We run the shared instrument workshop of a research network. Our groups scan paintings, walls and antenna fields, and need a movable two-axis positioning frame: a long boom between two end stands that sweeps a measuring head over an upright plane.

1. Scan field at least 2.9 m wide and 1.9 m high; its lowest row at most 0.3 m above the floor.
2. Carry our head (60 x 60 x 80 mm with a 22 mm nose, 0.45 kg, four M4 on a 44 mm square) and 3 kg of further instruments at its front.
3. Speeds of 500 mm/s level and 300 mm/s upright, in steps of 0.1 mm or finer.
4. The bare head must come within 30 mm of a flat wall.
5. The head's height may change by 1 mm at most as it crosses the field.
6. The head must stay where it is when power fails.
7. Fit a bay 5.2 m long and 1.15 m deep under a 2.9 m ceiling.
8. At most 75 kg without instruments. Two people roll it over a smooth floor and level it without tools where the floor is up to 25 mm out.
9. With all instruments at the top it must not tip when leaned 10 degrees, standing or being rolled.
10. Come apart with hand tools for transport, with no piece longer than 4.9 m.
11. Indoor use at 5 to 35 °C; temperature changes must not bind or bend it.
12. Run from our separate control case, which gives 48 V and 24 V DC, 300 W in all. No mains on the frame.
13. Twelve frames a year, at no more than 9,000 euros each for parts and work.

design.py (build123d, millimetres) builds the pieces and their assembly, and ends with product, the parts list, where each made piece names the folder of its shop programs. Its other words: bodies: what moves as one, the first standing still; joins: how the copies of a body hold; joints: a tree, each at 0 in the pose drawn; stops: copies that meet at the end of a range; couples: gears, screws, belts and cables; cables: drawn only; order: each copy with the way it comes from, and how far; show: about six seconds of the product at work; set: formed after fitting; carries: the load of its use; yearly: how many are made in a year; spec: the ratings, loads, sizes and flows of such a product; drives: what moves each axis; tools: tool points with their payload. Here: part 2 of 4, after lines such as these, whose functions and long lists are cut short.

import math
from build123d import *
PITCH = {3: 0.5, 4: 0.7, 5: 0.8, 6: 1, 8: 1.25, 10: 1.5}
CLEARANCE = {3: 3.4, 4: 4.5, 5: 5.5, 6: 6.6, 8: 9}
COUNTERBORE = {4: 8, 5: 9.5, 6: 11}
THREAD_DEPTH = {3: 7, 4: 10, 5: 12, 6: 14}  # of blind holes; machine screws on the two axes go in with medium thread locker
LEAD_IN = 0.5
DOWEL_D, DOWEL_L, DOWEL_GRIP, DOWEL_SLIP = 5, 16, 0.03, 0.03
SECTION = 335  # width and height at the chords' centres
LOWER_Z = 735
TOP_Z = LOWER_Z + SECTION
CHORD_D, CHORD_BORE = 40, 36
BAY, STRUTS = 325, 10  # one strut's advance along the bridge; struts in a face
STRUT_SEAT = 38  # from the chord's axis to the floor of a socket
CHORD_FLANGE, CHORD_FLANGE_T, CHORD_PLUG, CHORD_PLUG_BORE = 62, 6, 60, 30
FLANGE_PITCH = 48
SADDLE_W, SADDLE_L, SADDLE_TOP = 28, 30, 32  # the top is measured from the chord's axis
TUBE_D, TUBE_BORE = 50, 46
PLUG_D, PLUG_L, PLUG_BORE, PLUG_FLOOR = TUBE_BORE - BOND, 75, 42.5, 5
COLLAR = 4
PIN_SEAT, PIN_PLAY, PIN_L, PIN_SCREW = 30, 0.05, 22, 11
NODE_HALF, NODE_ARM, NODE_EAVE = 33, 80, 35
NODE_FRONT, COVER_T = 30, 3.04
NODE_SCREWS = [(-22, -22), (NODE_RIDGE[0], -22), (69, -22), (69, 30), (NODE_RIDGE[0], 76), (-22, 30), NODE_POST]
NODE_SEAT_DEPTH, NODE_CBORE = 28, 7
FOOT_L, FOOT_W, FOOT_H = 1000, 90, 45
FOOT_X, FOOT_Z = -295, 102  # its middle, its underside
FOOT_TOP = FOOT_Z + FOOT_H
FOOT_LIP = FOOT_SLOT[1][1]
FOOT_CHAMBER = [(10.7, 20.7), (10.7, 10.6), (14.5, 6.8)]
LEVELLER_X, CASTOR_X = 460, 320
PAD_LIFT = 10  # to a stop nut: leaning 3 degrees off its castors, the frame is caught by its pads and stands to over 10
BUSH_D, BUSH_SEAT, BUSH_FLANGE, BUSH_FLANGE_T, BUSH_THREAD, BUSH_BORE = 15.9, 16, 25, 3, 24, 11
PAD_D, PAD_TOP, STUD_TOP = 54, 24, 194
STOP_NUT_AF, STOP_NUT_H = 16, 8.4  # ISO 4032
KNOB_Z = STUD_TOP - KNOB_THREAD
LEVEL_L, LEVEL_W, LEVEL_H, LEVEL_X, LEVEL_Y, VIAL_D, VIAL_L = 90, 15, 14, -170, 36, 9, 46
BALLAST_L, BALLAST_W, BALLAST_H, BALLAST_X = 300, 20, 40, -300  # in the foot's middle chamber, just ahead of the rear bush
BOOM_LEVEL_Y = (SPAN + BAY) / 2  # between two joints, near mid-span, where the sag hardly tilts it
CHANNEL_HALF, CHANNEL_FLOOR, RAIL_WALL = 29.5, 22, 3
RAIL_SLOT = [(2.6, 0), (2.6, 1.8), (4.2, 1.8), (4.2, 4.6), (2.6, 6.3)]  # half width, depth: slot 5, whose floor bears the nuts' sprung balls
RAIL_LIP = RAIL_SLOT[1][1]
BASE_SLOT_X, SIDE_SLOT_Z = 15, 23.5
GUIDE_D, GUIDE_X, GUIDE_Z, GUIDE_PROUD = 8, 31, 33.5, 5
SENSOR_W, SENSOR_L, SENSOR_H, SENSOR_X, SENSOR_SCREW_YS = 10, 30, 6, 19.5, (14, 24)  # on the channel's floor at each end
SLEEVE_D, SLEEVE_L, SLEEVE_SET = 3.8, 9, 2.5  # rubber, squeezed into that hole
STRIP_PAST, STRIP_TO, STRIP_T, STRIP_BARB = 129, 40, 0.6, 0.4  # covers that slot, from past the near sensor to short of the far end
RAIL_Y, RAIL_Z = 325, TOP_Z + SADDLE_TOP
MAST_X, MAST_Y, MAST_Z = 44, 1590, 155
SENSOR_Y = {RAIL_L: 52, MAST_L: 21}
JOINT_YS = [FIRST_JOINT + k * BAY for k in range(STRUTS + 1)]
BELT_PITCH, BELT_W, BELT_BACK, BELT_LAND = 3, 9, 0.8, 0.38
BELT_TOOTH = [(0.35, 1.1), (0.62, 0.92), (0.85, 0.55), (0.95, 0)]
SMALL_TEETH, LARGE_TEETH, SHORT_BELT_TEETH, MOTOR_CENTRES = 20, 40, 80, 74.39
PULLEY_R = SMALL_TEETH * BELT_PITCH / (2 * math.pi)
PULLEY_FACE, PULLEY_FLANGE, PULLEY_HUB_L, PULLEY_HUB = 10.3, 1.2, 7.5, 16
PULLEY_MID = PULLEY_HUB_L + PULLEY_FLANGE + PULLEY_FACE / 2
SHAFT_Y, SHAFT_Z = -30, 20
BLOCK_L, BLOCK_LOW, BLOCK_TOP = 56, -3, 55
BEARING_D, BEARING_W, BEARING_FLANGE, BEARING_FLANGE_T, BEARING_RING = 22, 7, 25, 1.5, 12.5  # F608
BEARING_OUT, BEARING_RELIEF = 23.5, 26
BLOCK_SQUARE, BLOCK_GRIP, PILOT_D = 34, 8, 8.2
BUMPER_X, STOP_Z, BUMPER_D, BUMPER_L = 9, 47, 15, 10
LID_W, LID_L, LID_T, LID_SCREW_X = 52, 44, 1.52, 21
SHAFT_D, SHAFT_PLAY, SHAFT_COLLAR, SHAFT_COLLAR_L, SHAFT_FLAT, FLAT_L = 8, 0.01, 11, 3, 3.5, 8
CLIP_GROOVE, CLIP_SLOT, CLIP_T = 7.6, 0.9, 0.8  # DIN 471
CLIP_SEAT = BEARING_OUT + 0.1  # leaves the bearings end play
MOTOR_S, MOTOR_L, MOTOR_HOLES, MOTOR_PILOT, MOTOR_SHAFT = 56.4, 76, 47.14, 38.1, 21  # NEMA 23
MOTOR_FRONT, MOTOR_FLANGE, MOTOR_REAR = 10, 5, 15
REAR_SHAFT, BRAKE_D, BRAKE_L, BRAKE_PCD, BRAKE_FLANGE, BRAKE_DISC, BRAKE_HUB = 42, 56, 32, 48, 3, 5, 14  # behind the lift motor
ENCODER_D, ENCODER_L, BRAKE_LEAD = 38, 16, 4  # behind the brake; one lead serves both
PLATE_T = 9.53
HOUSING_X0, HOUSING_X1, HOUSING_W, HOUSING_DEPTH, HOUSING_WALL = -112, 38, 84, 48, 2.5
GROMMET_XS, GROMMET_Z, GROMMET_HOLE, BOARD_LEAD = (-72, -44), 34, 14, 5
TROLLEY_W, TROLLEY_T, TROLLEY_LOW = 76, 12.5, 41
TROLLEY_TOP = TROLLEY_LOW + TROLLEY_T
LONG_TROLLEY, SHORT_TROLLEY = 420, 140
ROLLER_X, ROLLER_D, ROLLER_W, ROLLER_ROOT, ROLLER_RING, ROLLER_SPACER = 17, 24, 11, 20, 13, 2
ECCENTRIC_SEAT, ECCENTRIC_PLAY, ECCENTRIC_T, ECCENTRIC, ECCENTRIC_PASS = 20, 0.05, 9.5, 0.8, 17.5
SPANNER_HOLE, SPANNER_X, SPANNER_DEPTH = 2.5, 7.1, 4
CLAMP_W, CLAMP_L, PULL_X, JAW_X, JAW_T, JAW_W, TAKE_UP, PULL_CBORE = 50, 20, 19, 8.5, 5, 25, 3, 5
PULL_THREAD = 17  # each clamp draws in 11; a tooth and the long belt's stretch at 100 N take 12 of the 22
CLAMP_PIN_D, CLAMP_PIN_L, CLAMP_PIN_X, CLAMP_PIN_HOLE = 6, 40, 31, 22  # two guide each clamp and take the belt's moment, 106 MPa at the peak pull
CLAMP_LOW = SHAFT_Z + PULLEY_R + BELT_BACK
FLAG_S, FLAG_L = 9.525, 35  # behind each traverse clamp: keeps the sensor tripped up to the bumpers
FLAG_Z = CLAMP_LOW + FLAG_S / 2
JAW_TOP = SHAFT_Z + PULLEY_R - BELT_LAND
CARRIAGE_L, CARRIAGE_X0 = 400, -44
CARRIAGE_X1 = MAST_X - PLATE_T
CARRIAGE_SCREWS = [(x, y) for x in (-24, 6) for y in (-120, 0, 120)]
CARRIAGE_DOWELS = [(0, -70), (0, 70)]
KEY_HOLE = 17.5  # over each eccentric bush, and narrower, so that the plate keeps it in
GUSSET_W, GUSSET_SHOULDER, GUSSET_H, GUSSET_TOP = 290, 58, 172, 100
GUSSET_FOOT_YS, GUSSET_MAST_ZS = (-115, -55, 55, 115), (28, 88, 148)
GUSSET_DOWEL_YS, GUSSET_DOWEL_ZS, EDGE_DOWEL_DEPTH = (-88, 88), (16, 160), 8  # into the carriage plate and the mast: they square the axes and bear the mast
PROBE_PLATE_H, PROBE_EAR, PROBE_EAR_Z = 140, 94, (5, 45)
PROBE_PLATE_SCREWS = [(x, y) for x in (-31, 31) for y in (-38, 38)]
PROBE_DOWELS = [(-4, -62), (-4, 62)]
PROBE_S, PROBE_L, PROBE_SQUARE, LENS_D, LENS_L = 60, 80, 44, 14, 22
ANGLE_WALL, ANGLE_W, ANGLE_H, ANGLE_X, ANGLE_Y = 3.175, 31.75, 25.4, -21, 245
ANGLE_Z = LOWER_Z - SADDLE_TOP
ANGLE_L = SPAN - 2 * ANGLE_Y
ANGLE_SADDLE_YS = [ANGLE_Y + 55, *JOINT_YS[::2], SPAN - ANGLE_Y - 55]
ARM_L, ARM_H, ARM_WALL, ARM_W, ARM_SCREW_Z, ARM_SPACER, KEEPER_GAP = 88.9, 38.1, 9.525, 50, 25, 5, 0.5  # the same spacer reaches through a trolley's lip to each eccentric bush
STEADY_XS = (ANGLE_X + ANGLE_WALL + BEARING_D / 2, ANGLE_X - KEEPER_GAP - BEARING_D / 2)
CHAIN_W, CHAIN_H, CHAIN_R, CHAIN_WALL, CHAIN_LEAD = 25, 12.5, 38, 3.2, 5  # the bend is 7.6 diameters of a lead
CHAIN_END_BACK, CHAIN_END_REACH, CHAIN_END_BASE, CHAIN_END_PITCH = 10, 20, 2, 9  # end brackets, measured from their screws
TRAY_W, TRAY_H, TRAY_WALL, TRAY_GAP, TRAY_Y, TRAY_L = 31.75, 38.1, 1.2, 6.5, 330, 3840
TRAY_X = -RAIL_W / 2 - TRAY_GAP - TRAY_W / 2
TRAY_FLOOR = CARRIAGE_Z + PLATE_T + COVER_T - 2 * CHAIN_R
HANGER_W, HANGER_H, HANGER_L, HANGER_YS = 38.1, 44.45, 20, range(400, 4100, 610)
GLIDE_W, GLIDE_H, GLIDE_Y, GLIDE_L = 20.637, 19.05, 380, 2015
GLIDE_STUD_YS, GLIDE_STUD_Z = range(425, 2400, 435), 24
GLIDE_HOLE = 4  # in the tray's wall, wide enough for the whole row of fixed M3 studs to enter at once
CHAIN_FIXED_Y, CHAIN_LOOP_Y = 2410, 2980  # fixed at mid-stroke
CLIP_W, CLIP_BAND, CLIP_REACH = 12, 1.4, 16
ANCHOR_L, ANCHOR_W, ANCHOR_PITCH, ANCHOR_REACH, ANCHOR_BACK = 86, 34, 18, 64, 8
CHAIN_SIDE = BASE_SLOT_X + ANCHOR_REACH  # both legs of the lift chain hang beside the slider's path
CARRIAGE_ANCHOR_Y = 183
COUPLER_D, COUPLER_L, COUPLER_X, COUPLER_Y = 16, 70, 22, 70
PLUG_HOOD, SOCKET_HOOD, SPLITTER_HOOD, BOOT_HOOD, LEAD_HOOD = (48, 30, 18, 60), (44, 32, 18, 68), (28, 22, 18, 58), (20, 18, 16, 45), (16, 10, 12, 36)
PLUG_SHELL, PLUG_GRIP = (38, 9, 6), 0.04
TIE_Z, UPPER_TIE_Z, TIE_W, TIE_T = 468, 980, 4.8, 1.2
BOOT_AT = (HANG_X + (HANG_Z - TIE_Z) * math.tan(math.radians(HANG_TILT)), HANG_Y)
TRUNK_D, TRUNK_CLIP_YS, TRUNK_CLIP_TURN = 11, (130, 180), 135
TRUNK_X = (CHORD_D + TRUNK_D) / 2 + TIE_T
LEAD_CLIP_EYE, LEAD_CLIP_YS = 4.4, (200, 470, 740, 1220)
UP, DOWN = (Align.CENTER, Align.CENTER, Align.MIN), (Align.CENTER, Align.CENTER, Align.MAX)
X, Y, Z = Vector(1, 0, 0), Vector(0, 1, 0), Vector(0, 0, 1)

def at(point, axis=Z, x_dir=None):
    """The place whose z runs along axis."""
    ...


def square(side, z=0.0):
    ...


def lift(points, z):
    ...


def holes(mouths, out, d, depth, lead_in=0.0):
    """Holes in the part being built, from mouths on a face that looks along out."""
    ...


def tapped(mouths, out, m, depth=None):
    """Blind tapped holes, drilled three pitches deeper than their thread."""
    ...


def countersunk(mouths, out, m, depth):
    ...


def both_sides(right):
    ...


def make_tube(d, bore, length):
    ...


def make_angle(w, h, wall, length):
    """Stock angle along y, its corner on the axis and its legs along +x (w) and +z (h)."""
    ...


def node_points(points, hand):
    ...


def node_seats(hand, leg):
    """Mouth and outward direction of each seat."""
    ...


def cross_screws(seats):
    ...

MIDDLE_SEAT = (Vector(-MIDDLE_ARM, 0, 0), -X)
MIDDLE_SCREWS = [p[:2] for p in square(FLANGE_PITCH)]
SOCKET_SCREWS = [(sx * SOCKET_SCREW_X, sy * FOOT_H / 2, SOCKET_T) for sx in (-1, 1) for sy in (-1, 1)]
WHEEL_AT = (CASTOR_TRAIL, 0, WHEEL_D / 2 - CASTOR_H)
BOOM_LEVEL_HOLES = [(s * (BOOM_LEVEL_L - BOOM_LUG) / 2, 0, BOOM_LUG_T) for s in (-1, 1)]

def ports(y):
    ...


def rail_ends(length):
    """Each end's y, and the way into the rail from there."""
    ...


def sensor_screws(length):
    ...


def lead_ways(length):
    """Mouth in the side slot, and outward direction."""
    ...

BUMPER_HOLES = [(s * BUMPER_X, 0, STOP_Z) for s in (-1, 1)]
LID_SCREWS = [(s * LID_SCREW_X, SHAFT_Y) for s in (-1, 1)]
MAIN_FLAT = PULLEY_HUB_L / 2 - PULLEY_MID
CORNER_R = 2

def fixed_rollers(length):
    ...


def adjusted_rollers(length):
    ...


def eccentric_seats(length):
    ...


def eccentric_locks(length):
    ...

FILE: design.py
def pull_holes(y):
    return [(s * PULL_X, y, STOP_Z) for s in (-1, 1)]


def pin_holes(y):
    return [(s * CLAMP_PIN_X, y, STOP_Z) for s in (-1, 1)]


def make_trolley(length, screws, dowels):
    with BuildPart() as trolley:
        with Locations((0, 0, TROLLEY_LOW)):
            Box(TROLLEY_W, length, TROLLEY_T, align=UP)
        holes(lift(fixed_rollers(length), TROLLEY_TOP), Z, 8, TROLLEY_T)
        holes(lift(eccentric_seats(length), TROLLEY_TOP), Z, ECCENTRIC_SEAT, ECCENTRIC_T, LEAD_IN)
        holes(eccentric_locks(length), X, 4, TROLLEY_W / 2 - ROLLER_X)
        holes(lift(eccentric_seats(length), TROLLEY_TOP), Z, ECCENTRIC_PASS, TROLLEY_T)
        holes(lift(screws, TROLLEY_TOP), Z, 5, TROLLEY_T)
        holes(lift(dowels, TROLLEY_TOP), Z, DOWEL_D - DOWEL_GRIP, TROLLEY_T)
        for side in (-1, 1):
            tapped(pull_holes(side * length / 2), Y * side, 4, PULL_THREAD)
            holes(pin_holes(side * length / 2), Y * side, CLAMP_PIN_D - DOWEL_GRIP, CLAMP_PIN_HOLE)
    return trolley.part


def make_traverse_trolley():
    return make_trolley(LONG_TROLLEY, CARRIAGE_SCREWS, CARRIAGE_DOWELS)


def make_lift_trolley():
    return make_trolley(SHORT_TROLLEY, PROBE_PLATE_SCREWS, PROBE_DOWELS)


SPANNER_HOLES = [(s * SPANNER_X, 0, ECCENTRIC_T) for s in (-1, 1)]


def make_eccentric_bush():
    """Its roller is screwed tight to it. Turned from above with a pin key until the roller bears, then locked by a set screw in the trolley's side.
    The trolley's lip below and the plate above keep it in, with just enough play to turn."""
    with BuildPart() as bush:
        Cylinder((ECCENTRIC_SEAT - ECCENTRIC_PLAY) / 2, ECCENTRIC_T - ECCENTRIC_PLAY, align=UP)
        chamfer(bush.edges().filter_by(GeomType.CIRCLE), LEAD_IN)
        holes([(0, ECCENTRIC, ECCENTRIC_T)], Z, 8, ECCENTRIC_T)
        holes(SPANNER_HOLES, Z, SPANNER_HOLE, SPANNER_DEPTH)
    return bush.part


JAW_SCREWS = [(s * JAW_X, CLAMP_L / 2) for s in (-1, 1)]
LOCK_THREAD, CLAMP_SLOT_R = 10, 2.8
FLAG_HOLES = [(s * PULL_X, CLAMP_L, FLAG_Z) for s in (-1, 1)]


def make_belt_clamp():
    """Slides on the trolley's two pins. Two screws pull it in to tighten the belt, and a set screw between them locks it."""
    with BuildPart() as clamp:
        with BuildSketch(Plane.XZ):
            Polygon(*both_sides([(CLAMP_W / 2, CLAMP_LOW), (CLAMP_W / 2, TROLLEY_LOW), (TROLLEY_W / 2, TROLLEY_LOW), (TROLLEY_W / 2, TROLLEY_TOP)]), align=None)
            with Locations((CLAMP_PIN_X, STOP_Z)):  # the second pin bears above and below only
                RectangleRounded(CLEARANCE[CLAMP_PIN_D], CLAMP_PIN_D + DOWEL_SLIP, CLAMP_SLOT_R, mode=Mode.SUBTRACT)
        extrude(amount=-CLAMP_L)
        holes(pin_holes(CLAMP_L)[:1], Y, CLAMP_PIN_D + DOWEL_SLIP, CLAMP_L)
        holes(pull_holes(CLAMP_L) + FLAG_HOLES, Y, CLEARANCE[4], CLAMP_L)
        holes(pull_holes(CLAMP_L), Y, COUNTERBORE[4], PULL_CBORE)
        holes([(0, CLAMP_L, STOP_Z)], Y, 4, CLAMP_L)
        holes([(0, CLAMP_L, STOP_Z)], Y, CLEARANCE[4], CLAMP_L - LOCK_THREAD)
        holes(lift(JAW_SCREWS, TROLLEY_TOP), Z, CLEARANCE[4], TROLLEY_TOP - CLAMP_LOW)
    return clamp.part


FLAG_THREAD = 12


def make_sensor_flag():
    with BuildPart() as flag:
        Box(FLAG_S, FLAG_S, FLAG_L, align=UP)
        tapped([(0, 0, 0)], -Z, 4, FLAG_THREAD)
    return flag.part


# ================================================================ carriage and slider
CARRIAGE_OUTLINE = [(CARRIAGE_X0, -CARRIAGE_L / 2), (CARRIAGE_X1, -CARRIAGE_L / 2), (CARRIAGE_X1, CARRIAGE_L / 2), (CARRIAGE_X0, CARRIAGE_L / 2)]
CARRIAGE_EDGE_HOLES = [(CARRIAGE_X1, y, PLATE_T / 2) for y in GUSSET_FOOT_YS]
CARRIAGE_EDGE_DOWELS = [(CARRIAGE_X1, y, PLATE_T / 2) for y in GUSSET_DOWEL_YS]
ANCHOR_X = TRAY_X + ANCHOR_REACH
CARRIAGE_CLIP_HOLES = [(ANCHOR_X, CARRIAGE_ANCHOR_Y + s * ANCHOR_PITCH / 2) for s in (-1, 1)] + [(COUPLER_X - CLIP_REACH, COUPLER_Y + 22)]


def make_carriage_plate():
    with BuildPart() as plate:
        with BuildSketch():
            Polygon(*CARRIAGE_OUTLINE, align=None)
            with Locations(*eccentric_seats(LONG_TROLLEY)):
                Circle(KEY_HOLE / 2, mode=Mode.SUBTRACT)
        extrude(amount=PLATE_T)
        holes(lift(CARRIAGE_SCREWS, 0), -Z, CLEARANCE[5], PLATE_T)
        holes(lift(CARRIAGE_DOWELS, 0), -Z, DOWEL_D + DOWEL_SLIP, PLATE_T)
        holes(lift(CARRIAGE_CLIP_HOLES, 0), -Z, 5, PLATE_T)
        tapped(CARRIAGE_EDGE_HOLES, X, 5)
        holes(CARRIAGE_EDGE_DOWELS, X, DOWEL_D - 0.2, EDGE_DOWEL_DEPTH + 1)
        holes(CARRIAGE_EDGE_DOWELS, X, DOWEL_D + DOWEL_SLIP, EDGE_DOWEL_DEPTH)
    return plate.part


GUSSET_OUTLINE = both_sides([(GUSSET_W / 2, 0), (GUSSET_W / 2, GUSSET_SHOULDER), (GUSSET_TOP / 2, GUSSET_H)])
GUSSET_FOOT_HOLES = [(y, PLATE_T / 2) for y in GUSSET_FOOT_YS]
GUSSET_MAST_HOLES = [(s * BASE_SLOT_X, z) for s in (-1, 1) for z in GUSSET_MAST_ZS]
GUSSET_FOOT_DOWELS, GUSSET_MAST_DOWELS = [(y, PLATE_T / 2) for y in GUSSET_DOWEL_YS], [(0, z) for z in GUSSET_DOWEL_ZS]


def make_gusset():
    with BuildPart() as gusset:
        with BuildSketch():
            Polygon(*GUSSET_OUTLINE, align=None)
        extrude(amount=PLATE_T)
        holes(lift(GUSSET_FOOT_HOLES + GUSSET_MAST_HOLES, 0), -Z, CLEARANCE[5], PLATE_T)
        holes(lift(GUSSET_FOOT_DOWELS + GUSSET_MAST_DOWELS, 0), -Z, DOWEL_D - DOWEL_GRIP, PLATE_T)
    return gusset.part


ARM_ROLLER_HOLES = [(MAST_X - x, ARM_W / 2, 0) for x in STEADY_XS]
ARM_MAST_HOLES = [(0, ARM_W / 2 + s * BASE_SLOT_X, ARM_SCREW_Z) for s in (-1, 1)]


def make_guide_arm():
    with BuildPart() as arm:
        add(make_angle(ARM_L, ARM_H, ARM_WALL, ARM_W))
        holes(ARM_ROLLER_HOLES, -Z, 8, ARM_WALL)
        holes(ARM_MAST_HOLES, -X, CLEARANCE[5], ARM_WALL)
    return arm.part


def chain_screws(x, y):
    """Where an end bracket is screwed on."""
    return [(x + s * CHAIN_END_PITCH / 2, y) for s in (-1, 1)]


TRAY_STUDS = [(y - TRAY_Y, 0, 0) for y in HANGER_YS]
TRAY_CHAIN_HOLES = [(y, x, 0) for x, y in chain_screws(0, CHAIN_FIXED_Y - TRAY_Y)]
TRAY_WALL_HOLES = [(y - TRAY_Y, TRAY_W / 2, GLIDE_STUD_Z) for y in GLIDE_STUD_YS]


def make_chain_tray():
    """A trough along x, as long as the rail. Its studs lie flush inside, so that nothing catches the chain."""
    with BuildPart() as tray:
        with BuildSketch(Plane.YZ):
            Rectangle(TRAY_W, TRAY_H, align=(Align.CENTER, Align.MIN))
            with Locations((0, TRAY_WALL)):
                Rectangle(TRAY_W - 2 * TRAY_WALL, TRAY_H, align=(Align.CENTER, Align.MIN), mode=Mode.SUBTRACT)
        extrude(amount=TRAY_L)
        holes(TRAY_STUDS, -Z, 5, TRAY_WALL)
        holes(TRAY_CHAIN_HOLES, -Z, CLEARANCE[3], TRAY_WALL)
        holes(TRAY_WALL_HOLES, Y, GLIDE_HOLE, TRAY_WALL)
    return tray.part


HANGER_Z = TRAY_FLOOR - TRAY_WALL - ANGLE_WALL
HANGER_RAIL_HOLE, HANGER_TRAY_HOLE = (0, HANGER_L / 2, RAIL_Z + SIDE_SLOT_Z - HANGER_Z), (TRAY_GAP + TRAY_W / 2, HANGER_L / 2, 0)


def make_tray_hanger():
    with BuildPart() as hanger:
        add(make_angle(HANGER_W, HANGER_H, ANGLE_WALL, HANGER_L))
        holes([HANGER_RAIL_HOLE], -X, CLEARANCE[5], ANGLE_WALL)
        holes([HANGER_TRAY_HOLE], -Z, CLEARANCE[5], ANGLE_WALL)
    return hanger.part


GLIDE_STUDS = [(0, y - GLIDE_Y, GLIDE_STUD_Z - CHAIN_H) for y in GLIDE_STUD_YS]


def make_glide_bar():
    """Its shelf is level with the top of the chain's lower run, and the trunk lies under it."""
    with BuildPart() as bar:
        add(make_angle(GLIDE_W, GLIDE_H, TRAY_WALL, GLIDE_L))
        holes(GLIDE_STUDS, -X, 3, TRAY_WALL)
    return bar.part


ANCHOR_SCREWS = [(0, s * ANCHOR_PITCH / 2) for s in (-1, 1)]


def make_chain_anchor():
    with BuildPart() as anchor:
        with BuildSketch():
            with Locations((ANCHOR_L / 2 - ANCHOR_BACK, 0)):
                RectangleRounded(ANCHOR_L, ANCHOR_W, 2 * CORNER_R)
            with Locations(*ANCHOR_SCREWS):
                Circle(CLEARANCE[5] / 2, mode=Mode.SUBTRACT)
            with Locations(*chain_screws(ANCHOR_REACH, 0)):
                Circle(CLEARANCE[3] / 2, mode=Mode.SUBTRACT)
        extrude(amount=COVER_T)
    return anchor.part


PROBE_PLATE_OUTLINE = [(-TROLLEY_W / 2, -PROBE_PLATE_H / 2), (TROLLEY_W / 2, -PROBE_PLATE_H / 2), (TROLLEY_W / 2, PROBE_EAR_Z[0]), (PROBE_EAR, PROBE_EAR_Z[0]),
                       (PROBE_EAR, PROBE_EAR_Z[1]), (TROLLEY_W / 2, PROBE_EAR_Z[1]), (TROLLEY_W / 2, PROBE_PLATE_H / 2), (-TROLLEY_W / 2, PROBE_PLATE_H / 2)]
PROBE_CHAIN_AT = (CHAIN_SIDE, sum(PROBE_EAR_Z) / 2)


def make_probe_plate():
    with BuildPart() as plate:
        with BuildSketch():
            Polygon(*PROBE_PLATE_OUTLINE, align=None)
        extrude(amount=PLATE_T)
        holes(lift(PROBE_PLATE_SCREWS, 0), -Z, CLEARANCE[5], PLATE_T)
        holes(lift(PROBE_DOWELS, 0), -Z, DOWEL_D + DOWEL_SLIP, PLATE_T)
        holes(lift(chain_screws(*PROBE_CHAIN_AT), 0), -Z, 3, PLATE_T)
        countersunk(square(PROBE_SQUARE), -Z, 4, PLATE_T)
    return plate.part


# ================================================================ bought units
def make_probe():
    with BuildPart() as probe:
        Box(PROBE_S, PROBE_S, PROBE_L, align=UP)
        chamfer(probe.edges().filter_by(Axis.Z), 3)
        with BuildSketch(Plane.XY.offset(18)):  # seam of the rear cap
            Rectangle(PROBE_S, PROBE_S)
            RectangleRounded(PROBE_S - 2, PROBE_S - 2, 5, mode=Mode.SUBTRACT)
        extrude(amount=3, mode=Mode.SUBTRACT)
        with Locations((0, 0, PROBE_L)):
            Cylinder(LENS_D / 2 - 2, LENS_L, align=UP)
        with Locations((0, 0, PROBE_L + LENS_L)):
            Cylinder(LENS_D / 2, LENS_L / 2, align=DOWN)
        with Locations((-18, -20, PROBE_L)):
            Cylinder(5, 12, align=UP)  # its keyed plug
        holes(square(PROBE_SQUARE), -Z, 4, THREAD_DEPTH[4])
    return probe.part


def motor_block(top, length):
    """A length of the motor's body behind the flange, with room for the screw heads."""
    with BuildPart() as block:
        with Locations((0, 0, top)):
            Box(MOTOR_S, MOTOR_S, length, align=DOWN)
            with PolarLocations(MOTOR_HOLES / math.sqrt(2), 4, start_angle=45):
                Cylinder(4.8, length, align=DOWN, mode=Mode.SUBTRACT)
                Box(MOTOR_S, 9.6, length, align=(Align.MIN, Align.CENTER, Align.MAX), mode=Mode.SUBTRACT)
    return block.part


def make_motor_caps(rear_shaft=False):
    with BuildPart() as caps:
        Box(MOTOR_S, MOTOR_S, MOTOR_FLANGE, align=DOWN)
        chamfer(caps.edges().filter_by(Axis.Z), 2)
        add(motor_block(-MOTOR_FLANGE, MOTOR_FRONT - MOTOR_FLANGE))
        add(motor_block(MOTOR_REAR - MOTOR_L, MOTOR_REAR))
        Cylinder(MOTOR_PILOT / 2, 1.6, align=UP)
        holes([(0, 0, 1.6)], Z, SHAFT_D + 0.1, MOTOR_FRONT + 1.6)
        holes([(0, 0, MOTOR_REAR - MOTOR_L)], Z, SHAFT_D + 0.1, MOTOR_REAR if rear_shaft else MOTOR_REAR - 3)
        holes(square(MOTOR_HOLES), Z, 5.1, MOTOR_FLANGE)
    return caps.part


MOTOR_ROTOR_D = 34


def make_motor_stator():
    with BuildPart() as stator:
        add(motor_block(-MOTOR_FRONT, MOTOR_L - MOTOR_FRONT - MOTOR_REAR))
        holes([(0, 0, 0)], Z, MOTOR_ROTOR_D + 0.4, MOTOR_L)
    return stator.part


def make_motor_rotor(rear_shaft=False):
    with BuildPart() as rotor:
        with Locations((0, 0, MOTOR_SHAFT)):
            Cylinder(SHAFT_D / 2, MOTOR_SHAFT + MOTOR_L + (REAR_SHAFT if rear_shaft else -4), align=DOWN)
        chamfer(rotor.edges().group_by(Axis.Z)[-1], LEAD_IN)
        with Locations((0, 0, -MOTOR_FRONT - 0.2)):
            Cylinder(MOTOR_ROTOR_D / 2, MOTOR_L - MOTOR_FRONT - MOTOR_REAR - 0.4, align=DOWN)
        with Locations((SHAFT_FLAT, 0, MOTOR_SHAFT)):
            Box(SHAFT_D, SHAFT_D, 15, align=(Align.MIN, Align.CENTER, Align.MAX), mode=Mode.SUBTRACT)
    return rotor.part


MOTOR_PLUG = (18, 24, 13)
MOTOR_PLUG_Z = MOTOR_REAR / 2 - MOTOR_L


def make_motor_plug():
    with BuildPart() as plug:
        with Locations((0, (MOTOR_S + MOTOR_PLUG[1]) / 2, MOTOR_PLUG_Z)):
            Box(*MOTOR_PLUG)
            with Locations((0, 2, MOTOR_PLUG[2] / 2)):
                Box(5, 14, 4)  # latch
    return plug.part


def make_pulley(teeth):
    """Hub on z = 0; the set screw points along x."""
    r = teeth * BELT_PITCH / (2 * math.pi) - BELT_LAND
    with BuildPart() as pulley:
        with BuildSketch(Plane.XY.offset(PULLEY_HUB_L + PULLEY_FLANGE)):
            Circle(r)
            with PolarLocations(r, teeth):
                SlotOverall(2.56, 2, mode=Mode.SUBTRACT)
        extrude(amount=PULLEY_FACE)
        with Locations((0, 0, PULLEY_HUB_L), (0, 0, PULLEY_HUB_L + PULLEY_FLANGE + PULLEY_FACE)):
            Cylinder(r + 2, PULLEY_FLANGE, align=UP)
        Cylinder(PULLEY_HUB / 2, PULLEY_HUB_L, align=UP)
        holes([(0, 0, 0)], -Z, SHAFT_D, 2 * PULLEY_MID)
        holes([(PULLEY_HUB / 2, 0, PULLEY_HUB_L / 2)], X, 4, PULLEY_HUB / 2)
    return pulley.part


def make_short_belt():
    """Round the large pulley at the origin and the motor's pulley on +x."""
    r1, r2 = PULLEY_R * LARGE_TEETH / SMALL_TEETH, PULLEY_R
    a = math.asin((r1 - r2) / MOTOR_CENTRES)
    run, wrap = MOTOR_CENTRES * math.cos(a), r1 * (math.pi / 2 + a)

    def point(s, h):
        side, s = math.copysign(1, s), abs(s)
        if s < wrap:
            return -(r1 + h) * math.cos(s / r1), side * (r1 + h) * math.sin(s / r1)
        if s < wrap + run:
            return (r1 + h) * math.sin(a) + (s - wrap) * math.cos(a), side * ((r1 + h) * math.cos(a) - (s - wrap) * math.sin(a))
        t = math.pi / 2 - a - (s - wrap - run) / r2
        return MOTOR_CENTRES + (r2 + h) * math.cos(t), side * (r2 + h) * math.sin(t)

    tooth = [(-u, d) for u, d in BELT_TOOTH[::-1]] + BELT_TOOTH
    teeth = [point(k * BELT_PITCH + u, -BELT_LAND + 0.04 - d) for k in range(1 - SHORT_BELT_TEETH // 2, 1 + SHORT_BELT_TEETH // 2) for u, d in tooth]
    with BuildPart() as belt:
        with BuildSketch():
            with BuildLine():
                ThreePointArc(point(-wrap, BELT_BACK), point(0, BELT_BACK), point(wrap, BELT_BACK))
                ThreePointArc(point(wrap + run, BELT_BACK), (MOTOR_CENTRES + r2 + BELT_BACK, 0), point(-wrap - run, BELT_BACK))
                for side in (-1, 1):
                    Line(point(side * wrap, BELT_BACK), point(side * (wrap + run), BELT_BACK))
            make_face()
            Polygon(*teeth[::-1], align=None, mode=Mode.SUBTRACT)
        extrude(amount=BELT_W / 2, both=True)
    return belt.part


def make_long_belt(length):
    with BuildPart() as belt:
        with BuildSketch(Plane.YZ):
            with Locations((length / 2, SHAFT_Z)):
                SlotCenterToCenter(length - 2 * SHAFT_Y, 2 * (PULLEY_R + BELT_BACK))
                SlotCenterToCenter(length - 2 * SHAFT_Y, 2 * (PULLEY_R - BELT_LAND), mode=Mode.SUBTRACT)
        extrude(amount=BELT_W / 2, both=True)
    return belt.part


def make_belt_jaw():
    with BuildPart() as jaw:
        with Locations((0, CLAMP_L / 2, JAW_TOP)):
            Box(JAW_W, CLAMP_L, JAW_T, align=DOWN)
            with GridLocations(0, BELT_PITCH, 1, 6):
                Box(BELT_W + 1, 2, 1.3, align=DOWN, mode=Mode.SUBTRACT)
        holes(lift(JAW_SCREWS, JAW_TOP), Z, 4, JAW_T)
    return jaw.part


def make_bearing_outer(flanged):
    with BuildPart() as ring:
        Cylinder(BEARING_D / 2, BEARING_W, align=UP)
        if flanged:
            with Locations((0, 0, BEARING_W)):
                Cylinder(BEARING_FLANGE / 2, BEARING_FLANGE_T, align=DOWN)
        holes([(0, 0, 0)], -Z, BEARING_RING + 0.1, BEARING_W)
        holes([(0, 0, 0)], -Z, BEARING_D - 4, 0.3)
        holes([(0, 0, BEARING_W)], Z, BEARING_D - 4, 0.3)
    return ring.part


def make_bearing_inner():
    return make_tube(BEARING_RING, SHAFT_D, BEARING_W)


ROLLER_LOW = TROLLEY_LOW - ROLLER_SPACER - ROLLER_W


def make_roller_ring():
    with BuildPart() as ring:
        with Locations((0, 0, GUIDE_Z)):
            Cylinder(ROLLER_D / 2, ROLLER_W)
            Torus(ROLLER_ROOT / 2 + GUIDE_D / 2 + 0.1, GUIDE_D / 2 + 0.1, mode=Mode.SUBTRACT)
            Cylinder(ROLLER_RING / 2 + 0.05, ROLLER_W, mode=Mode.SUBTRACT)
        for side in (-1, 1):  # the seals lie below the faces
            holes([(0, 0, GUIDE_Z + side * ROLLER_W / 2)], Z * side, ROLLER_ROOT - 2, 0.3)
    return ring.part


def make_roller_hub():
    with BuildPart() as hub:
        with Locations((0, 0, ROLLER_LOW)):
            Cylinder(ROLLER_RING / 2, ROLLER_W, align=UP)
            Cylinder(4.01, ROLLER_W, align=UP, mode=Mode.SUBTRACT)
    return hub.part


def make_circlip():
    inner = CLIP_GROOVE / 2
    with BuildPart() as ring:
        with BuildSketch():
            with Locations((0, 0.3)):
                Circle(inner + 1.2)
            with Locations((-2.1, -2.3), (2.1, -2.3)):
                Rectangle(2.4, 7, align=(Align.CENTER, Align.MAX))
            Circle(inner + 3.2, mode=Mode.INTERSECT)
            Circle(inner, mode=Mode.SUBTRACT)
            Rectangle(1.8, 10, align=(Align.CENTER, Align.MAX), mode=Mode.SUBTRACT)
            with Locations((-2.1, -5.4), (2.1, -5.4)):
                Circle(0.6, mode=Mode.SUBTRACT)
        extrude(amount=CLIP_T)
    return ring.part


BRAKE_DISC_D, BRAKE_GAP = 39, 0.3
BRAKE_SCREWS = [(BRAKE_PCD / 2 * math.cos(math.radians(a)), BRAKE_PCD / 2 * math.sin(math.radians(a))) for a in (90, 210, 330)]


def make_brake_body():
    with BuildPart() as body:
        Cylinder(BRAKE_D / 2, BRAKE_L, align=UP)
        chamfer(body.edges().group_by(Axis.Z)[-1], LEAD_IN)
        with Locations((0, 0, BRAKE_FLANGE)):
            Cylinder(BRAKE_D / 2, BRAKE_DISC, align=UP, mode=Mode.SUBTRACT)
            with Locations(*BRAKE_SCREWS):
                Cylinder(2.75, BRAKE_DISC, align=UP)  # sleeves on which the armature slides
        holes([(0, 0, 0)], -Z, BRAKE_HUB + 1, BRAKE_L)
        with BuildSketch(Plane.XY.offset(BRAKE_L)):  # the heads of its own screws
            with Locations(*BRAKE_SCREWS):
                Circle(3)
                Circle(2.75, mode=Mode.SUBTRACT)
                RegularPolygon(1.25, 6, major_radius=False)
        extrude(amount=-2, mode=Mode.SUBTRACT)
    return body.part


def make_brake_rotor():
    with BuildPart() as rotor:
        with Locations((0, 0, BRAKE_FLANGE + BRAKE_GAP)):
            Cylinder(BRAKE_DISC_D / 2, BRAKE_DISC - 2 * BRAKE_GAP, align=UP)
            Cylinder(BRAKE_HUB / 2, 10, align=UP)
            Cylinder(SHAFT_D / 2, 10, align=UP, mode=Mode.SUBTRACT)
    return rotor.part


def make_encoder():
    with BuildPart() as encoder:
        Cylinder(ENCODER_D / 2, ENCODER_L, align=UP)
        chamfer(encoder.edges().group_by(Axis.Z)[-1], 2 * LEAD_IN)
        holes([(0, 0, 0)], -Z, SHAFT_D + 0.2, REAR_SHAFT - BRAKE_L + 1)
    return encoder.part


def make_bumper():
    with BuildPart() as bumper:
        Cone(BUMPER_D / 2, BUMPER_D / 2 - 1.5, BUMPER_L - 1, align=UP)
    return bumper.part


def make_bumper_stud():
    with BuildPart() as stud:
        Cylinder(BUMPER_D / 2, 1, align=UP)
        Cylinder(2, 10, align=DOWN)
    return stud.part


def make_end_sensor():
    """Looks up from its first 10 mm: the belt clamp trips it, and passes 2.4 above it."""
    with BuildPart() as sensor:
        with Locations((0, SENSOR_L / 2, 0)):
            Box(SENSOR_W, SENSOR_L, SENSOR_H, align=UP)
        countersunk([(0, y, SENSOR_H) for y in SENSOR_SCREW_YS], Z, 3, SENSOR_H)
    return sensor.part


def strip_from(length):
    return SENSOR_Y[length] + STRIP_PAST


def make_slot_strip(length):
    """Snaps into a side slot that runs along y, flush on z = 0, and keeps the far sensor's lead in."""
    w, hook = RAIL_SLOT[0][0], -RAIL_LIP - 0.05
    with BuildPart() as strip:
        with BuildSketch(Plane.XZ):
            Polygon(*both_sides([(w - STRIP_T, -STRIP_T), (w - STRIP_T, hook - 1), (w - 0.1, hook - 1), (w + STRIP_BARB, hook), (w, hook), (w, 0)]), align=None)
        extrude(amount=strip_from(length) + STRIP_TO - length)
    return strip.part


def make_chain_end():
    """An energy chain's end bracket: the first link pivots between its cheeks and leaves along y, and the leads are tied to its comb."""
    pivot = CHAIN_END_REACH - CHAIN_H / 2
    with BuildPart() as bracket:
        with BuildSketch(Plane.YZ):
            with Locations((-CHAIN_END_BACK, 0)):
                Rectangle(CHAIN_END_BACK + pivot, CHAIN_H, align=(Align.MIN, Align.MIN))
            with Locations((pivot, CHAIN_H / 2)):
                Circle(CHAIN_H / 2)
                Circle(CHAIN_H / 6, mode=Mode.SUBTRACT)
        extrude(amount=CHAIN_W / 2, both=True)
        with BuildSketch():
            Rectangle(CHAIN_W - 2 * CHAIN_WALL, 2 * CHAIN_END_REACH)
        extrude(amount=CHAIN_H, mode=Mode.SUBTRACT)
        with BuildSketch():
            Rectangle(CHAIN_W, 2 * CHAIN_END_BACK)
            with Locations((-3, -CHAIN_END_BACK), (3, -CHAIN_END_BACK)):
                Rectangle(2, CHAIN_END_BACK, mode=Mode.SUBTRACT)
        extrude(amount=CHAIN_END_BASE)
        countersunk(lift(chain_screws(0, 0), CHAIN_END_BASE), Z, 3, CHAIN_END_BASE)
    return bracket.part


def make_p_clip():
    """The cable runs along y over the origin, and the screw stands on +x."""
    r = COUPLER_D / 2 + CLIP_BAND
    with BuildPart() as clip:
        with BuildSketch(Plane.XZ):
            with Locations((0, r)):
                Circle(r)
            Rectangle(CLIP_REACH + CLIP_W / 2, 2 * CLIP_BAND, align=(Align.MIN, Align.MIN))
            with Locations((0, r)):
                Circle(COUPLER_D / 2, mode=Mode.SUBTRACT)
        extrude(amount=CLIP_W / 2, both=True)
        holes([(CLIP_REACH, 0, 0)], -Z, 5.3, 2 * CLIP_BAND)
    return clip.part


def make_coupler():
    with BuildPart() as coupler:
        Cylinder(COUPLER_D / 2, COUPLER_L)
        chamfer(coupler.edges().filter_by(GeomType.CIRCLE), 2.5)
        with Locations((0, 0, -12)):
            Cylinder(COUPLER_D / 2 + 1, 14)  # the screwed ring
    return coupler.part


def make_grommet(ways):
    """Slit to each way, so that it goes round leads that have their plugs; the hole squeezes it onto them."""
    with BuildPart() as grommet:
        Cylinder(GROMMET_HOLE / 2, HOUSING_WALL)
        with Locations((0, 0, HOUSING_WALL / 2 + 1), (0, 0, -HOUSING_WALL / 2 - 1)):
            Cylinder(GROMMET_HOLE / 2 + 2, 2)
        for x, y, bore in ways:
            with Locations((x, y)):
                Cylinder(bore / 2, HOUSING_WALL + 4, mode=Mode.SUBTRACT)
    return grommet.part


def make_lead_clip():
    """Self-adhesive; holds two leads that run along y."""
    with BuildPart() as clip:
        Box(20, 12, 1, align=UP)
        with BuildSketch(Plane.XZ):
            with Locations((0, LEAD_CLIP_EYE)):
                SlotOverall(15, 8.6)
                SlotOverall(12.6, 6.2, mode=Mode.SUBTRACT)
        extrude(amount=4, both=True)
    return clip.part


def make_hood(width, neck, thick, length, sex=None):
    """A connector's hood: its mating face on z = 0, the cable leaves at the top."""
    with BuildPart() as hood:
        with BuildSketch(Plane.XZ):
            Polygon(*both_sides([(width / 2, 0), (width / 2, length * 0.45), (neck / 2, length)]), align=None)
        extrude(amount=thick / 2, both=True)
        fillet(hood.edges().filter_by(lambda e: abs(e.tangent_at(0).Z) > 0.5), thick / 5)
        if sex:
            with BuildSketch():
                SlotOverall(*[size + PLUG_GRIP * (sex == "plug") for size in PLUG_SHELL[:2]])
            extrude(amount=PLUG_SHELL[2] * (-1 if sex == "plug" else 1), mode=Mode.ADD if sex == "plug" else Mode.SUBTRACT)
    return hood.part


def make_leg_tie():
    """Round the tall leg and the boot of the base socket."""
    with BuildPart() as tie:
        with BuildSketch():
            Circle(TUBE_D / 2)
            with Locations(BOOT_AT):
                RectangleRounded(BOOT_HOOD[0] + 1, BOOT_HOOD[2], 3)
            inside = make_hull()
            offset(amount=TIE_T)
            add(inside, mode=Mode.SUBTRACT)
            with Locations(((TUBE_D + TIE_T) / 2, 0)):
                Rectangle(5, 7, align=(Align.MIN, Align.CENTER))  # its head
        extrude(amount=TIE_W / 2, both=True)
    return tie.part


def make_upper_tie():
    with BuildPart() as tie:
        with BuildSketch():
            Circle(TUBE_D / 2 + TIE_T)
            Circle(TUBE_D / 2, mode=Mode.SUBTRACT)
            with Locations(((TUBE_D + TIE_T) / 2, 0)):
                Rectangle(5, 7, align=(Align.MIN, Align.CENTER))  # its head
        extrude(amount=TIE_W / 2, both=True)
    return tie.part


def make_trunk_clip():
    """Its curved pad sticks to the chord, which runs along y."""
    with BuildPart() as clip:
        with BuildSketch(Plane.XZ):
            Circle(CHORD_D / 2 + TIE_T)
            Rectangle(CHORD_D, 2 * TRUNK_D, align=(Align.MIN, Align.CENTER), mode=Mode.INTERSECT)
            with Locations((TRUNK_X, 0)):
                Circle(TRUNK_D / 2 + TIE_T)
                Circle(TRUNK_D / 2 + 0.1, mode=Mode.SUBTRACT)
            Circle(CHORD_D / 2 + 0.05, mode=Mode.SUBTRACT)
        extrude(amount=CLIP_W / 2, both=True)
    return clip.part


def make_slot_nut(m, length, width, thick, edge, neck, rib, end, ball=0):
    """Its shoulders bear under the lips at z = 0; the slot runs along x."""
    with BuildPart() as nut:
        with BuildSketch(Plane.YZ.offset(-end)):
            Polygon(*both_sides([(width / 2 - thick + edge, -thick), (width / 2, -edge), (width / 2, 0), (neck / 2, 0), (neck / 2, rib)]), align=None)
        extrude(amount=length)
        if ball:  # sprung against the slot's floor, it keeps the nut where it is put
            with Locations((length - end - 0.8 * ball, 0, 0.1 * ball - thick)):
                Sphere(ball / 2)
        holes([(0, 0, rib)], Z, m, thick + rib)
    return nut.part


def make_screw(kind, m, length):
    """The face that bears on the work, or the top of a sunk or set screw, lies on z = 0, the shank points down."""
    key = {"cap": {3: 2.5, 4: 3, 5: 4, 6: 5, 8: 6}, "button": {3: 2, 4: 2.5, 5: 3, 6: 4, 8: 5}, "sunk": {3: 2, 4: 2.5}, "set": {4: 2}}[kind][m]
    top = {"cap": m, "button": 0.55 * m}.get(kind, 0)
    with BuildPart() as screw:
        Cylinder(m / 2, length, align=DOWN)
        chamfer(screw.edges().group_by(Axis.Z)[0], 0.1 * m)
        if kind == "cap":
            Cylinder({3: 5.5, 4: 7, 5: 8.5, 6: 10, 8: 13}[m] / 2, m, align=UP)
            chamfer(screw.edges().group_by(Axis.Z)[-1], 0.08 * m)
        elif kind == "button":
            r = {3: 5.7, 4: 7.6, 5: 9.5, 6: 10.5, 8: 14}[m] / 2
            with BuildSketch(Plane.XZ):
                with BuildLine():
                    Polyline((0.4 * r + 0.06 * m, top), (0, top), (0, 0), (r, 0), (r, 0.15 * top))
                    ThreePointArc((r, 0.15 * top), (0.78 * r, 0.66 * top), (0.4 * r + 0.06 * m, top))
                make_face()
            revolve(axis=Axis.Z)
        elif kind == "sunk":
            Cone(m / 2, 1.12 * m, 0.62 * m, align=DOWN)
        with BuildSketch(Plane.XY.offset(top)):
            RegularPolygon(key / 2, 6, major_radius=False)
        extrude(amount=-0.4 * m, mode=Mode.SUBTRACT)
    return screw.part


def make_lock_nut(m, flats, hexagon, height):
    with BuildPart() as nut:
        with BuildSketch():
            RegularPolygon(flats / 2, 6, major_radius=False)
        extrude(amount=hexagon)
        with Locations((0, 0, hexagon)):
            Cone(0.47 * flats, 0.4 * flats, height - hexagon, align=UP)
        holes([(0, 0, 0)], -Z, m, height)
    return nut.part


def make_stop_nut():
    with BuildPart() as nut:
        with BuildSketch():
            RegularPolygon(STOP_NUT_AF / 2, 6, major_radius=False)
        extrude(amount=STOP_NUT_H)
        holes([(0, 0, 0)], -Z, 10, STOP_NUT_H)
    return nut.part


FLANGE_NUT_H = 4.6


def make_flange_nut():
    with BuildPart() as nut:
        with BuildSketch():
            RegularPolygon(3.5, 6, major_radius=False)
        extrude(amount=FLANGE_NUT_H)
        Cylinder(5, 0.8, align=UP)
        holes([(0, 0, 0)], -Z, 4, FLANGE_NUT_H)
    return nut.part


def make_clinch_stud(m, length):
    """Its head lies flush with the sheet's face on z = 0."""
    with BuildPart() as stud:
        Cylinder(m / 2, length, align=UP)
        chamfer(stud.edges().group_by(Axis.Z)[-1], 0.12 * m)
    return stud.part

def make_tapping_screw(length):
    with BuildPart() as screw:
        Cylinder(2.75, 2.4, align=UP)
        fillet(screw.edges().group_by(Axis.Z)[-1], 1)
        Cylinder(1.45, length - 2.3, align=DOWN)
        with Locations((0, 0, -length)):
            Cone(0.3, 1.45, 2.3, align=UP)
        with Locations((0, 0, 2.4)):
            Box(2.8, 0.6, 1.3, align=DOWN, mode=Mode.SUBTRACT)
            Box(0.6, 2.8, 1.3, align=DOWN, mode=Mode.SUBTRACT)
    return screw.part


def make_dowel(d, length):
    with BuildPart() as dowel:
        Cylinder(d / 2, length, align=UP)
        chamfer(dowel.edges().filter_by(GeomType.CIRCLE), LEAD_IN)
    return dowel.part


# ================================================================ where each copy goes, and in what order
PLACES, BODIES, JOINS, JOINTS, STOPS, COUPLES, DRIVES = {}, {"frame": []}, [], [], [], [], []


def point(place, p=(0, 0, 0)):
    return [round(c, 3) for c in (place * Pos(p)).position]


def way(place, v=Z):
    return [round(c, 5) for c in (place * Pos(v)).position - place.position]


def fit(piece, place, body="frame"):
    """Enters one more copy of a piece and gives its name."""
    PLACES.setdefault(piece, []).append(place)
    name = f"{piece}-{len(PLACES[piece])}"
    BODIES.setdefault(body, []).append(name)
    return name


def put(names, out=None, travel=60):
    names = [names] if isinstance(names, str) else list(names)
    return {"put": names} if out is None else {"put": names, "from": list(out), "travel": travel}


def group(name, steps, out, travel=60):
    """Built aside, then brought in as one."""
    return [{"group": name, "steps": steps}, put("@" + name, out, travel)]


def screws(piece, place, seats, out, body="frame", travel=40):
    return put([fit(piece, place * at(seat, out), body) for seat in seats], way(place, out), travel)


def join(a, b, how="glue"):
    JOINS.append([a, b, how])


def hinge(name, on, place, axis=Z):
    JOINTS.append({"name": name, "type": "hinge", "on": on, "moves": name, "at": point(place), "axis": way(place, axis)})


# ---------------------------------------------------------------- bridge
TOP, LEFT, RIGHT = Vector(0, 0, TOP_Z), Vector(-SECTION, 0, LOWER_Z), Vector(0, 0, LOWER_Z)
CHORD_Y = NODE_HALF + CHORD_FLANGE_T
top_chord, left_chord, right_chord = [fit("Chord", at(p + Y * CHORD_Y, Y)) for p in (TOP, LEFT, RIGHT)]


def zigzag(kind, even, odd, chords):
    """One face's joints and struts, bonded end to end."""
    steps, last = [], None
    for k, y in enumerate(JOINT_YS):
        here, there = (even, odd) if k % 2 == 0 else (odd, even)
        across = (there - here).normalized()
        place = at(here + Y * y, across.cross(Y) * (-1 if k == STRUTS else 1), across)
        joint = fit(f"{kind} end joint" if k in (0, STRUTS) else f"{kind} joint", place)
        join(joint, chords[k % 2])
        steps.append(put(joint, last and last[1]))
        if last:
            join(joint, last[0])
        if k < STRUTS:
            along = (there - here + Y * BAY).normalized()
            last = fit(f"{kind} strut", at(here + Y * y + along * STRUT_SEAT, along)), along
            join(joint, last[0])
            steps.append(put(*last))
    return steps


def saddles(place, ys, wall, chord):
    """They go onto their rail first, which keeps them in line while they are bonded to the chord."""
    nuts, names = [fit("Slide nut", place * Pos(0, y, SADDLE_TOP)) for y in ys], [fit("Saddle", place * Pos(0, y, 0)) for y in ys]
    for name in names:
        join(name, chord)
    return [put(nuts, way(place, -Z)), screws("Button screw M6x10", place, [(0, y, SADDLE_TOP + wall) for y in ys], Z, travel=60), put(names, Y, SADDLE_L)]


def bridge():
    """The faces and chords are laid up in a jig."""
    down_slope, off_slope = (TOP - LEFT).normalized(), Vector(-1, 0, 1).normalized()
    steps = [put(right_chord), *group("upright face", zigzag("Square", RIGHT, TOP, (right_chord, top_chord)), Z),
             *group("bottom face", zigzag("Square", LEFT, RIGHT, (left_chord, right_chord)), -X), put(left_chord, -X),
             {"group": "sloping face", "steps": zigzag("Slope", TOP, LEFT, (top_chord, left_chord))},
             {"put": ["@sloping face"], "path": [list(down_slope * 15), list(off_slope * 100)]}, put(top_chord, (0.38, 0, 0.92))]
    under = Pos(0, 0, LOWER_Z) * Rot(0, 180, 0)
    fixed_at = under * Pos(0, ANGLE_SADDLE_YS[0], 0)
    fixed = fit("Fixed saddle", fixed_at)
    join(fixed, right_chord)
    angle = [put(fit("Angle rail", Pos(ANGLE_X, ANGLE_Y + ANGLE_L, ANGLE_Z) * Rot(180, 0, 0))), put(fixed, Z),
             screws("Button screw M6x12", fixed_at, [(0, 0, SADDLE_TOP + ANGLE_WALL)], Z), *saddles(under, ANGLE_SADDLE_YS[1:], ANGLE_WALL, right_chord)]
    level_at = Pos(-SECTION, BOOM_LEVEL_Y, LOWER_Z)
    level_base = level_at * Pos(0, 0, SADDLE_TOP) * Rot(0, 0, 90)
    level_saddles = [fit("Fixed saddle", level_at * Pos(0, along, 0)) for along, _, _ in BOOM_LEVEL_HOLES]
    for name in level_saddles:
        join(name, left_chord)
    level = [put([fit("Boom level", level_base), fit("Boom vial", level_base)]), put(level_saddles, -Z),
             screws("Button screw M6x12", level_base, BOOM_LEVEL_HOLES, Z)]
    return steps + group("angle rail", angle, -Z) + group("boom level", level, Z)


# ---------------------------------------------------------------- stands
def foot(end, y, inward, swivels):
    beam_at = Pos(FOOT_X, y, FOOT_Z + FOOT_H / 2)
    beam = fit("Foot beam", beam_at)
    ballast = fit("Ballast bar", beam_at * Pos(BALLAST_X, 0, BALLAST_H / 2 - FOOT_CHAMBER[0][1]))  # lies on the chamber's floor
    join(ballast, beam)
    sockets_at = [Pos(x, y, FOOT_TOP) for x in (-SECTION, 0)]
    castors_at = [Pos(FOOT_X + s * CASTOR_X, y - inward.Y * FOOT_H / 2, FOOT_Z) for s in (-1, 1)]
    levellers_at = [Pos(FOOT_X + s * LEVELLER_X, y, 0) for s in (-1, 1)]
    bushes = [fit("Foot bush", p * Pos(0, 0, FOOT_Z)) for p in levellers_at]
    nuts = [fit("Slot nut M8", p * Pos(x, dy, -FOOT_LIP)) for p in sockets_at for x, dy, _ in SOCKET_SCREWS]
    nuts += [fit("Slot nut M8", p * at((0, 0, FOOT_LIP), -Z, X)) for p in castors_at]
    sockets = [fit("Leg socket", p) for p in sockets_at]
    steps = [put(beam), put(ballast, -X, FOOT_L), put(bushes, -Z), put(nuts, X, FOOT_L), put(sockets, Z), *[screws("Cap screw M8x30", p, SOCKET_SCREWS, Z) for p in sockets_at]]
    for bush in bushes:
        join(bush, beam)
    for side, p, swivel in zip(("left", "right"), castors_at, swivels):
        fork, wheel, p = f"{end} {side} castor", f"{end} {side} wheel", p * Rot(0, 0, swivel)
        steps.append(put([fit("Castor head", p), fit("Castor fork", p, fork), fit("Castor wheel", p, wheel)], -Z))
        hinge(fork, "frame", p)
        hinge(wheel, fork, p * Pos(WHEEL_AT), Y)
    for side, p, bush in zip(("left", "right"), levellers_at, bushes):
        name = f"{end} {side} leveller"
        stud, knob = fit("Levelling stud", p, name), fit("Star knob", p * Pos(0, 0, KNOB_Z), name)
        nut = fit("Stop nut", p * Pos(0, 0, FOOT_Z - BUSH_FLANGE_T - PAD_LIFT - STOP_NUT_H), name)
        steps += [*group(name, [put([stud, fit("Levelling pad", p, name)]), put(nut, Z, STUD_TOP)], -Z, STUD_TOP), put(knob, Z)]
        for locked in (knob, nut):
            join(locked, stud)  # high-strength thread locker
        down, up = [360 * travel / PITCH[10] for travel in (FOOT_TOP - KNOB_Z, PAD_LIFT)]
        JOINTS.append({"name": name, "type": "screw", "on": "frame", "moves": name, "at": point(p), "axis": list(Z), "pitch": PITCH[10], "range": [down, up]})
        STOPS.extend([{"joint": name, "at": down, "between": [knob, bush]}, {"joint": name, "at": up, "between": [nut, bush]}])
    level_at = Pos(LEVEL_X, y + inward.Y * LEVEL_Y, FOOT_TOP)
    level = fit("Spirit level", level_at)
    join(level, beam)
    return steps + [put([level, fit("Vial", level_at)], Z)], sockets


def node(piece, place, hand, seats, chord):
    """Its inserts are screwed on first, so that the node itself places and clocks them while tubes and chord are bonded.
    Gives the steps, the node, and each tube's insert with the place where that tube starts."""
    face = place * Pos(0, 0, NODE_FRONT)
    cover_at = face * Pos(0, 0, COVER_T) * Rot(180, 0, 0) if hand < 0 else face
    name, flange = fit(piece, place), fit("Chord insert", place * at((0, 0, -NODE_HALF), -Z, X))
    join(flange, chord)
    plugs = [(fit("Tube insert", p), p * Pos(0, 0, COLLAR)) for p in [place * at(*seat, Z) for seat in seats]]
    steps = [put(name), *[put(plug, way(p), 2 * PIN_L) for plug, p in plugs], screws("Cap screw M6x25", place, [p - Z * NODE_CBORE for p in cross_screws(seats)], Z),
             put(fit("Corner cover" if hand else "Middle cover", cover_at), way(place)),
             screws("Button screw M4x10", face, lift(node_points(NODE_SCREWS, hand) if hand else MIDDLE_SCREWS, COVER_T), Z),
             put(flange, way(place, -Z)), screws("Cap screw M5x16", place, square(FLANGE_PITCH, -CHORD_Y), -Z)]
    return steps, name, plugs


def tube(piece, *plugs):
    name = fit(piece, plugs[0][1])
    for plug, _ in plugs:
        join(plug, name)
    return name


def stand(end, y, inward, swivels):
    hand, reach = round(inward.Y), PLUG_L + 15
    outer, _, (arm, diagonal, leg) = node(f"{end.title()} outer node", at(LEFT + Y * y, -inward, X), hand, node_seats(hand, True), left_chord)
    middle, middle_node, (middle_arm,) = node("Middle node", at(RIGHT + Y * y, -inward, X), 0, [MIDDLE_SEAT], right_chord)
    top, _, (top_arm, top_diagonal) = node(f"{end.title()} top node", at(TOP + Y * y, -inward, -Z), -hand, node_seats(-hand, False), top_chord)
    short, tall, slant = tube("Short leg", leg), tube("Tall leg", top_arm), way(diagonal[1])
    foot_steps, sockets = foot(end, y, inward, swivels)
    for pair in ((middle_node, tall), (sockets[0], short), (sockets[1], tall)):
        join(*pair)
    steps = [*outer, put(tube("Cross tube", arm, middle_arm), X, reach), put(tube("Diagonal", diagonal, top_diagonal), slant, reach),
             *group(f"{end} middle node", middle, X, reach), *group(f"{end} top node", top, slant, reach),
             put(tall, -Z, SECTION + TUBE_D), put(short, -Z, reach), *group(f"{end} foot", foot_steps, -Z, 100)]
    return group(f"{end} stand", steps, -inward, reach)


# ---------------------------------------------------------------- linear axes
def trolley(axis, place, length, piece):
    """Rollers, pins, clamps and jaws; the far clamp stands off by the belt's take-up."""
    name = fit(piece, place, axis)
    bushes = [fit("Eccentric bush", place * Pos(x, y, TROLLEY_TOP - ECCENTRIC_T), axis) for x, y in eccentric_seats(length)]
    locks = [(ROLLER_X + (ECCENTRIC_SEAT - ECCENTRIC_PLAY) / 2 + 10, y, z) for _, y, z in eccentric_locks(length)]
    steps, rings, clamps = [put(name), put(bushes, way(place)), screws("Set screw M4x10", place, locks, X, axis)], [], []
    for k, (x, y) in enumerate(fixed_rollers(length) + adjusted_rollers(length), 1):
        roller, p = f"{axis} roller {k}", place * Pos(x, y, 0)
        rings.append((roller, fit("Roller ring", p, roller), x > 0))
        steps += [put(fit("Spacer" if x > 0 else "Roller spacer", p * Pos(0, 0, TROLLEY_LOW - ROLLER_SPACER), axis), way(place, -Z)),
                  put([fit("Roller hub", p, axis), rings[-1][1]], way(place, -Z)), screws("Button screw M8x25", p, [(0, 0, ROLLER_LOW)], -Z, axis)]
        hinge(roller, axis, p * Pos(0, 0, GUIDE_Z))
    for p, gap, flag_hole in zip((place * Rot(0, 0, 180), place), (0, TAKE_UP), FLAG_HOLES):
        pins = [fit("Clamp pin", p * at(hole, Y), axis) for hole in pin_holes((length - CLAMP_PIN_L) / 2)]
        for pin in pins:
            join(pin, name, "press")
        p = p * Pos(0, length / 2 + gap, 0)
        clamps.append(fit("Belt clamp", p, axis))
        steps += [put(pins, way(p, Y)), put(clamps[-1], way(p, Y)), screws("Cap screw M4x30", p, pull_holes(CLAMP_L - PULL_CBORE), Y, axis),
                  screws("Set screw M4x10", p, [(0, LOCK_THREAD - gap, STOP_Z)], Y, axis),
                  put(fit("Belt jaw", p, axis), way(p, -Z)), screws("Cap screw M4x30", p, lift(JAW_SCREWS, TROLLEY_TOP), Z, axis)]
        if axis == "traverse":
            steps += [put(fit("Sensor flag", p * at(Vector(flag_hole) - Y * CLAMP_L, -Y, X), axis), way(p, -Z)), screws("Cap screw M4x30", p, [flag_hole], Y, axis)]
    return name, steps, rings, clamps


def end_block(place, base, shaft, spin):
    """An end block with its bumpers, bearings, pulley and shaft; spin is the body that turns in it."""
    block = fit("End block", place, base)
    stops = [place * at(p, Y) for p in BUMPER_HOLES]
    bumpers = [[fit("Bumper stud", stop, base), fit("Bumper", stop * Pos(0, 0, 1), base)] for stop in stops]
    steps = group(f"{spin} block", [put(block), *[put(bumper, way(place, Y)) for bumper in bumpers]], way(place, -Y))
    steps.append(screws("Cap screw M5x20", place, ports(-BLOCK_GRIP), -Y, base, 70))
    centre = place * Pos(0, SHAFT_Y, SHAFT_Z)
    for side in (-1, 1):
        p = centre * at((side * (BEARING_OUT - BEARING_W), 0, 0), X * side)
        outer = fit("Flanged bearing outer ring", p, base)
        steps.append(put([outer, fit("Flanged bearing inner ring", p, spin)], way(p)))
        join(outer, block)  # retaining compound
    pulley, shaft = fit("Pulley 20", centre * at((-PULLEY_MID, 0, 0), X, Z), spin), fit(shaft, centre, spin)
    clip = fit("Circlip", centre * at((-CLIP_SEAT, 0, 0), -X), spin)
    join(clip, shaft, "snap")
    hinge(spin, base, centre, X)
    steps += [put(pulley, way(place)), put(shaft, way(place, X), 120), put(clip, way(place, -X)),
              screws("Set screw M4x4", centre, [(MAIN_FLAT, 0, SHAFT_FLAT + 4)], Z, spin)]
    return steps, pulley, bumpers[0][1]


def pulley_lid(place, base):
    return [put(fit("Pulley lid", place * Pos(0, 0, BLOCK_TOP), base), way(place)), screws("Button screw M3x6", place, lift(LID_SCREWS, BLOCK_TOP + LID_T), Z, base)]


def end_sensors(place, base, rail, length):
    sensors = [fit("End sensor", place * at((SENSOR_X, end + inward * SENSOR_Y[length], CHANNEL_FLOOR), Z, X * inward), base) for end, inward in rail_ends(length)]
    heads = [(x, y, z + SENSOR_H) for x, y, z in sensor_screws(length)]
    steps = []
    for mouth, out in lead_ways(length):
        sleeve = fit("Lead sleeve", place * at(mouth - out * (SLEEVE_SET + SLEEVE_L), out), base)
        join(sleeve, rail, "press")
        steps.append(put(sleeve, way(place, out), 25))
    return steps + [put(sensors, way(place)), screws("Countersunk screw M3x10", place, heads, Z, base)]
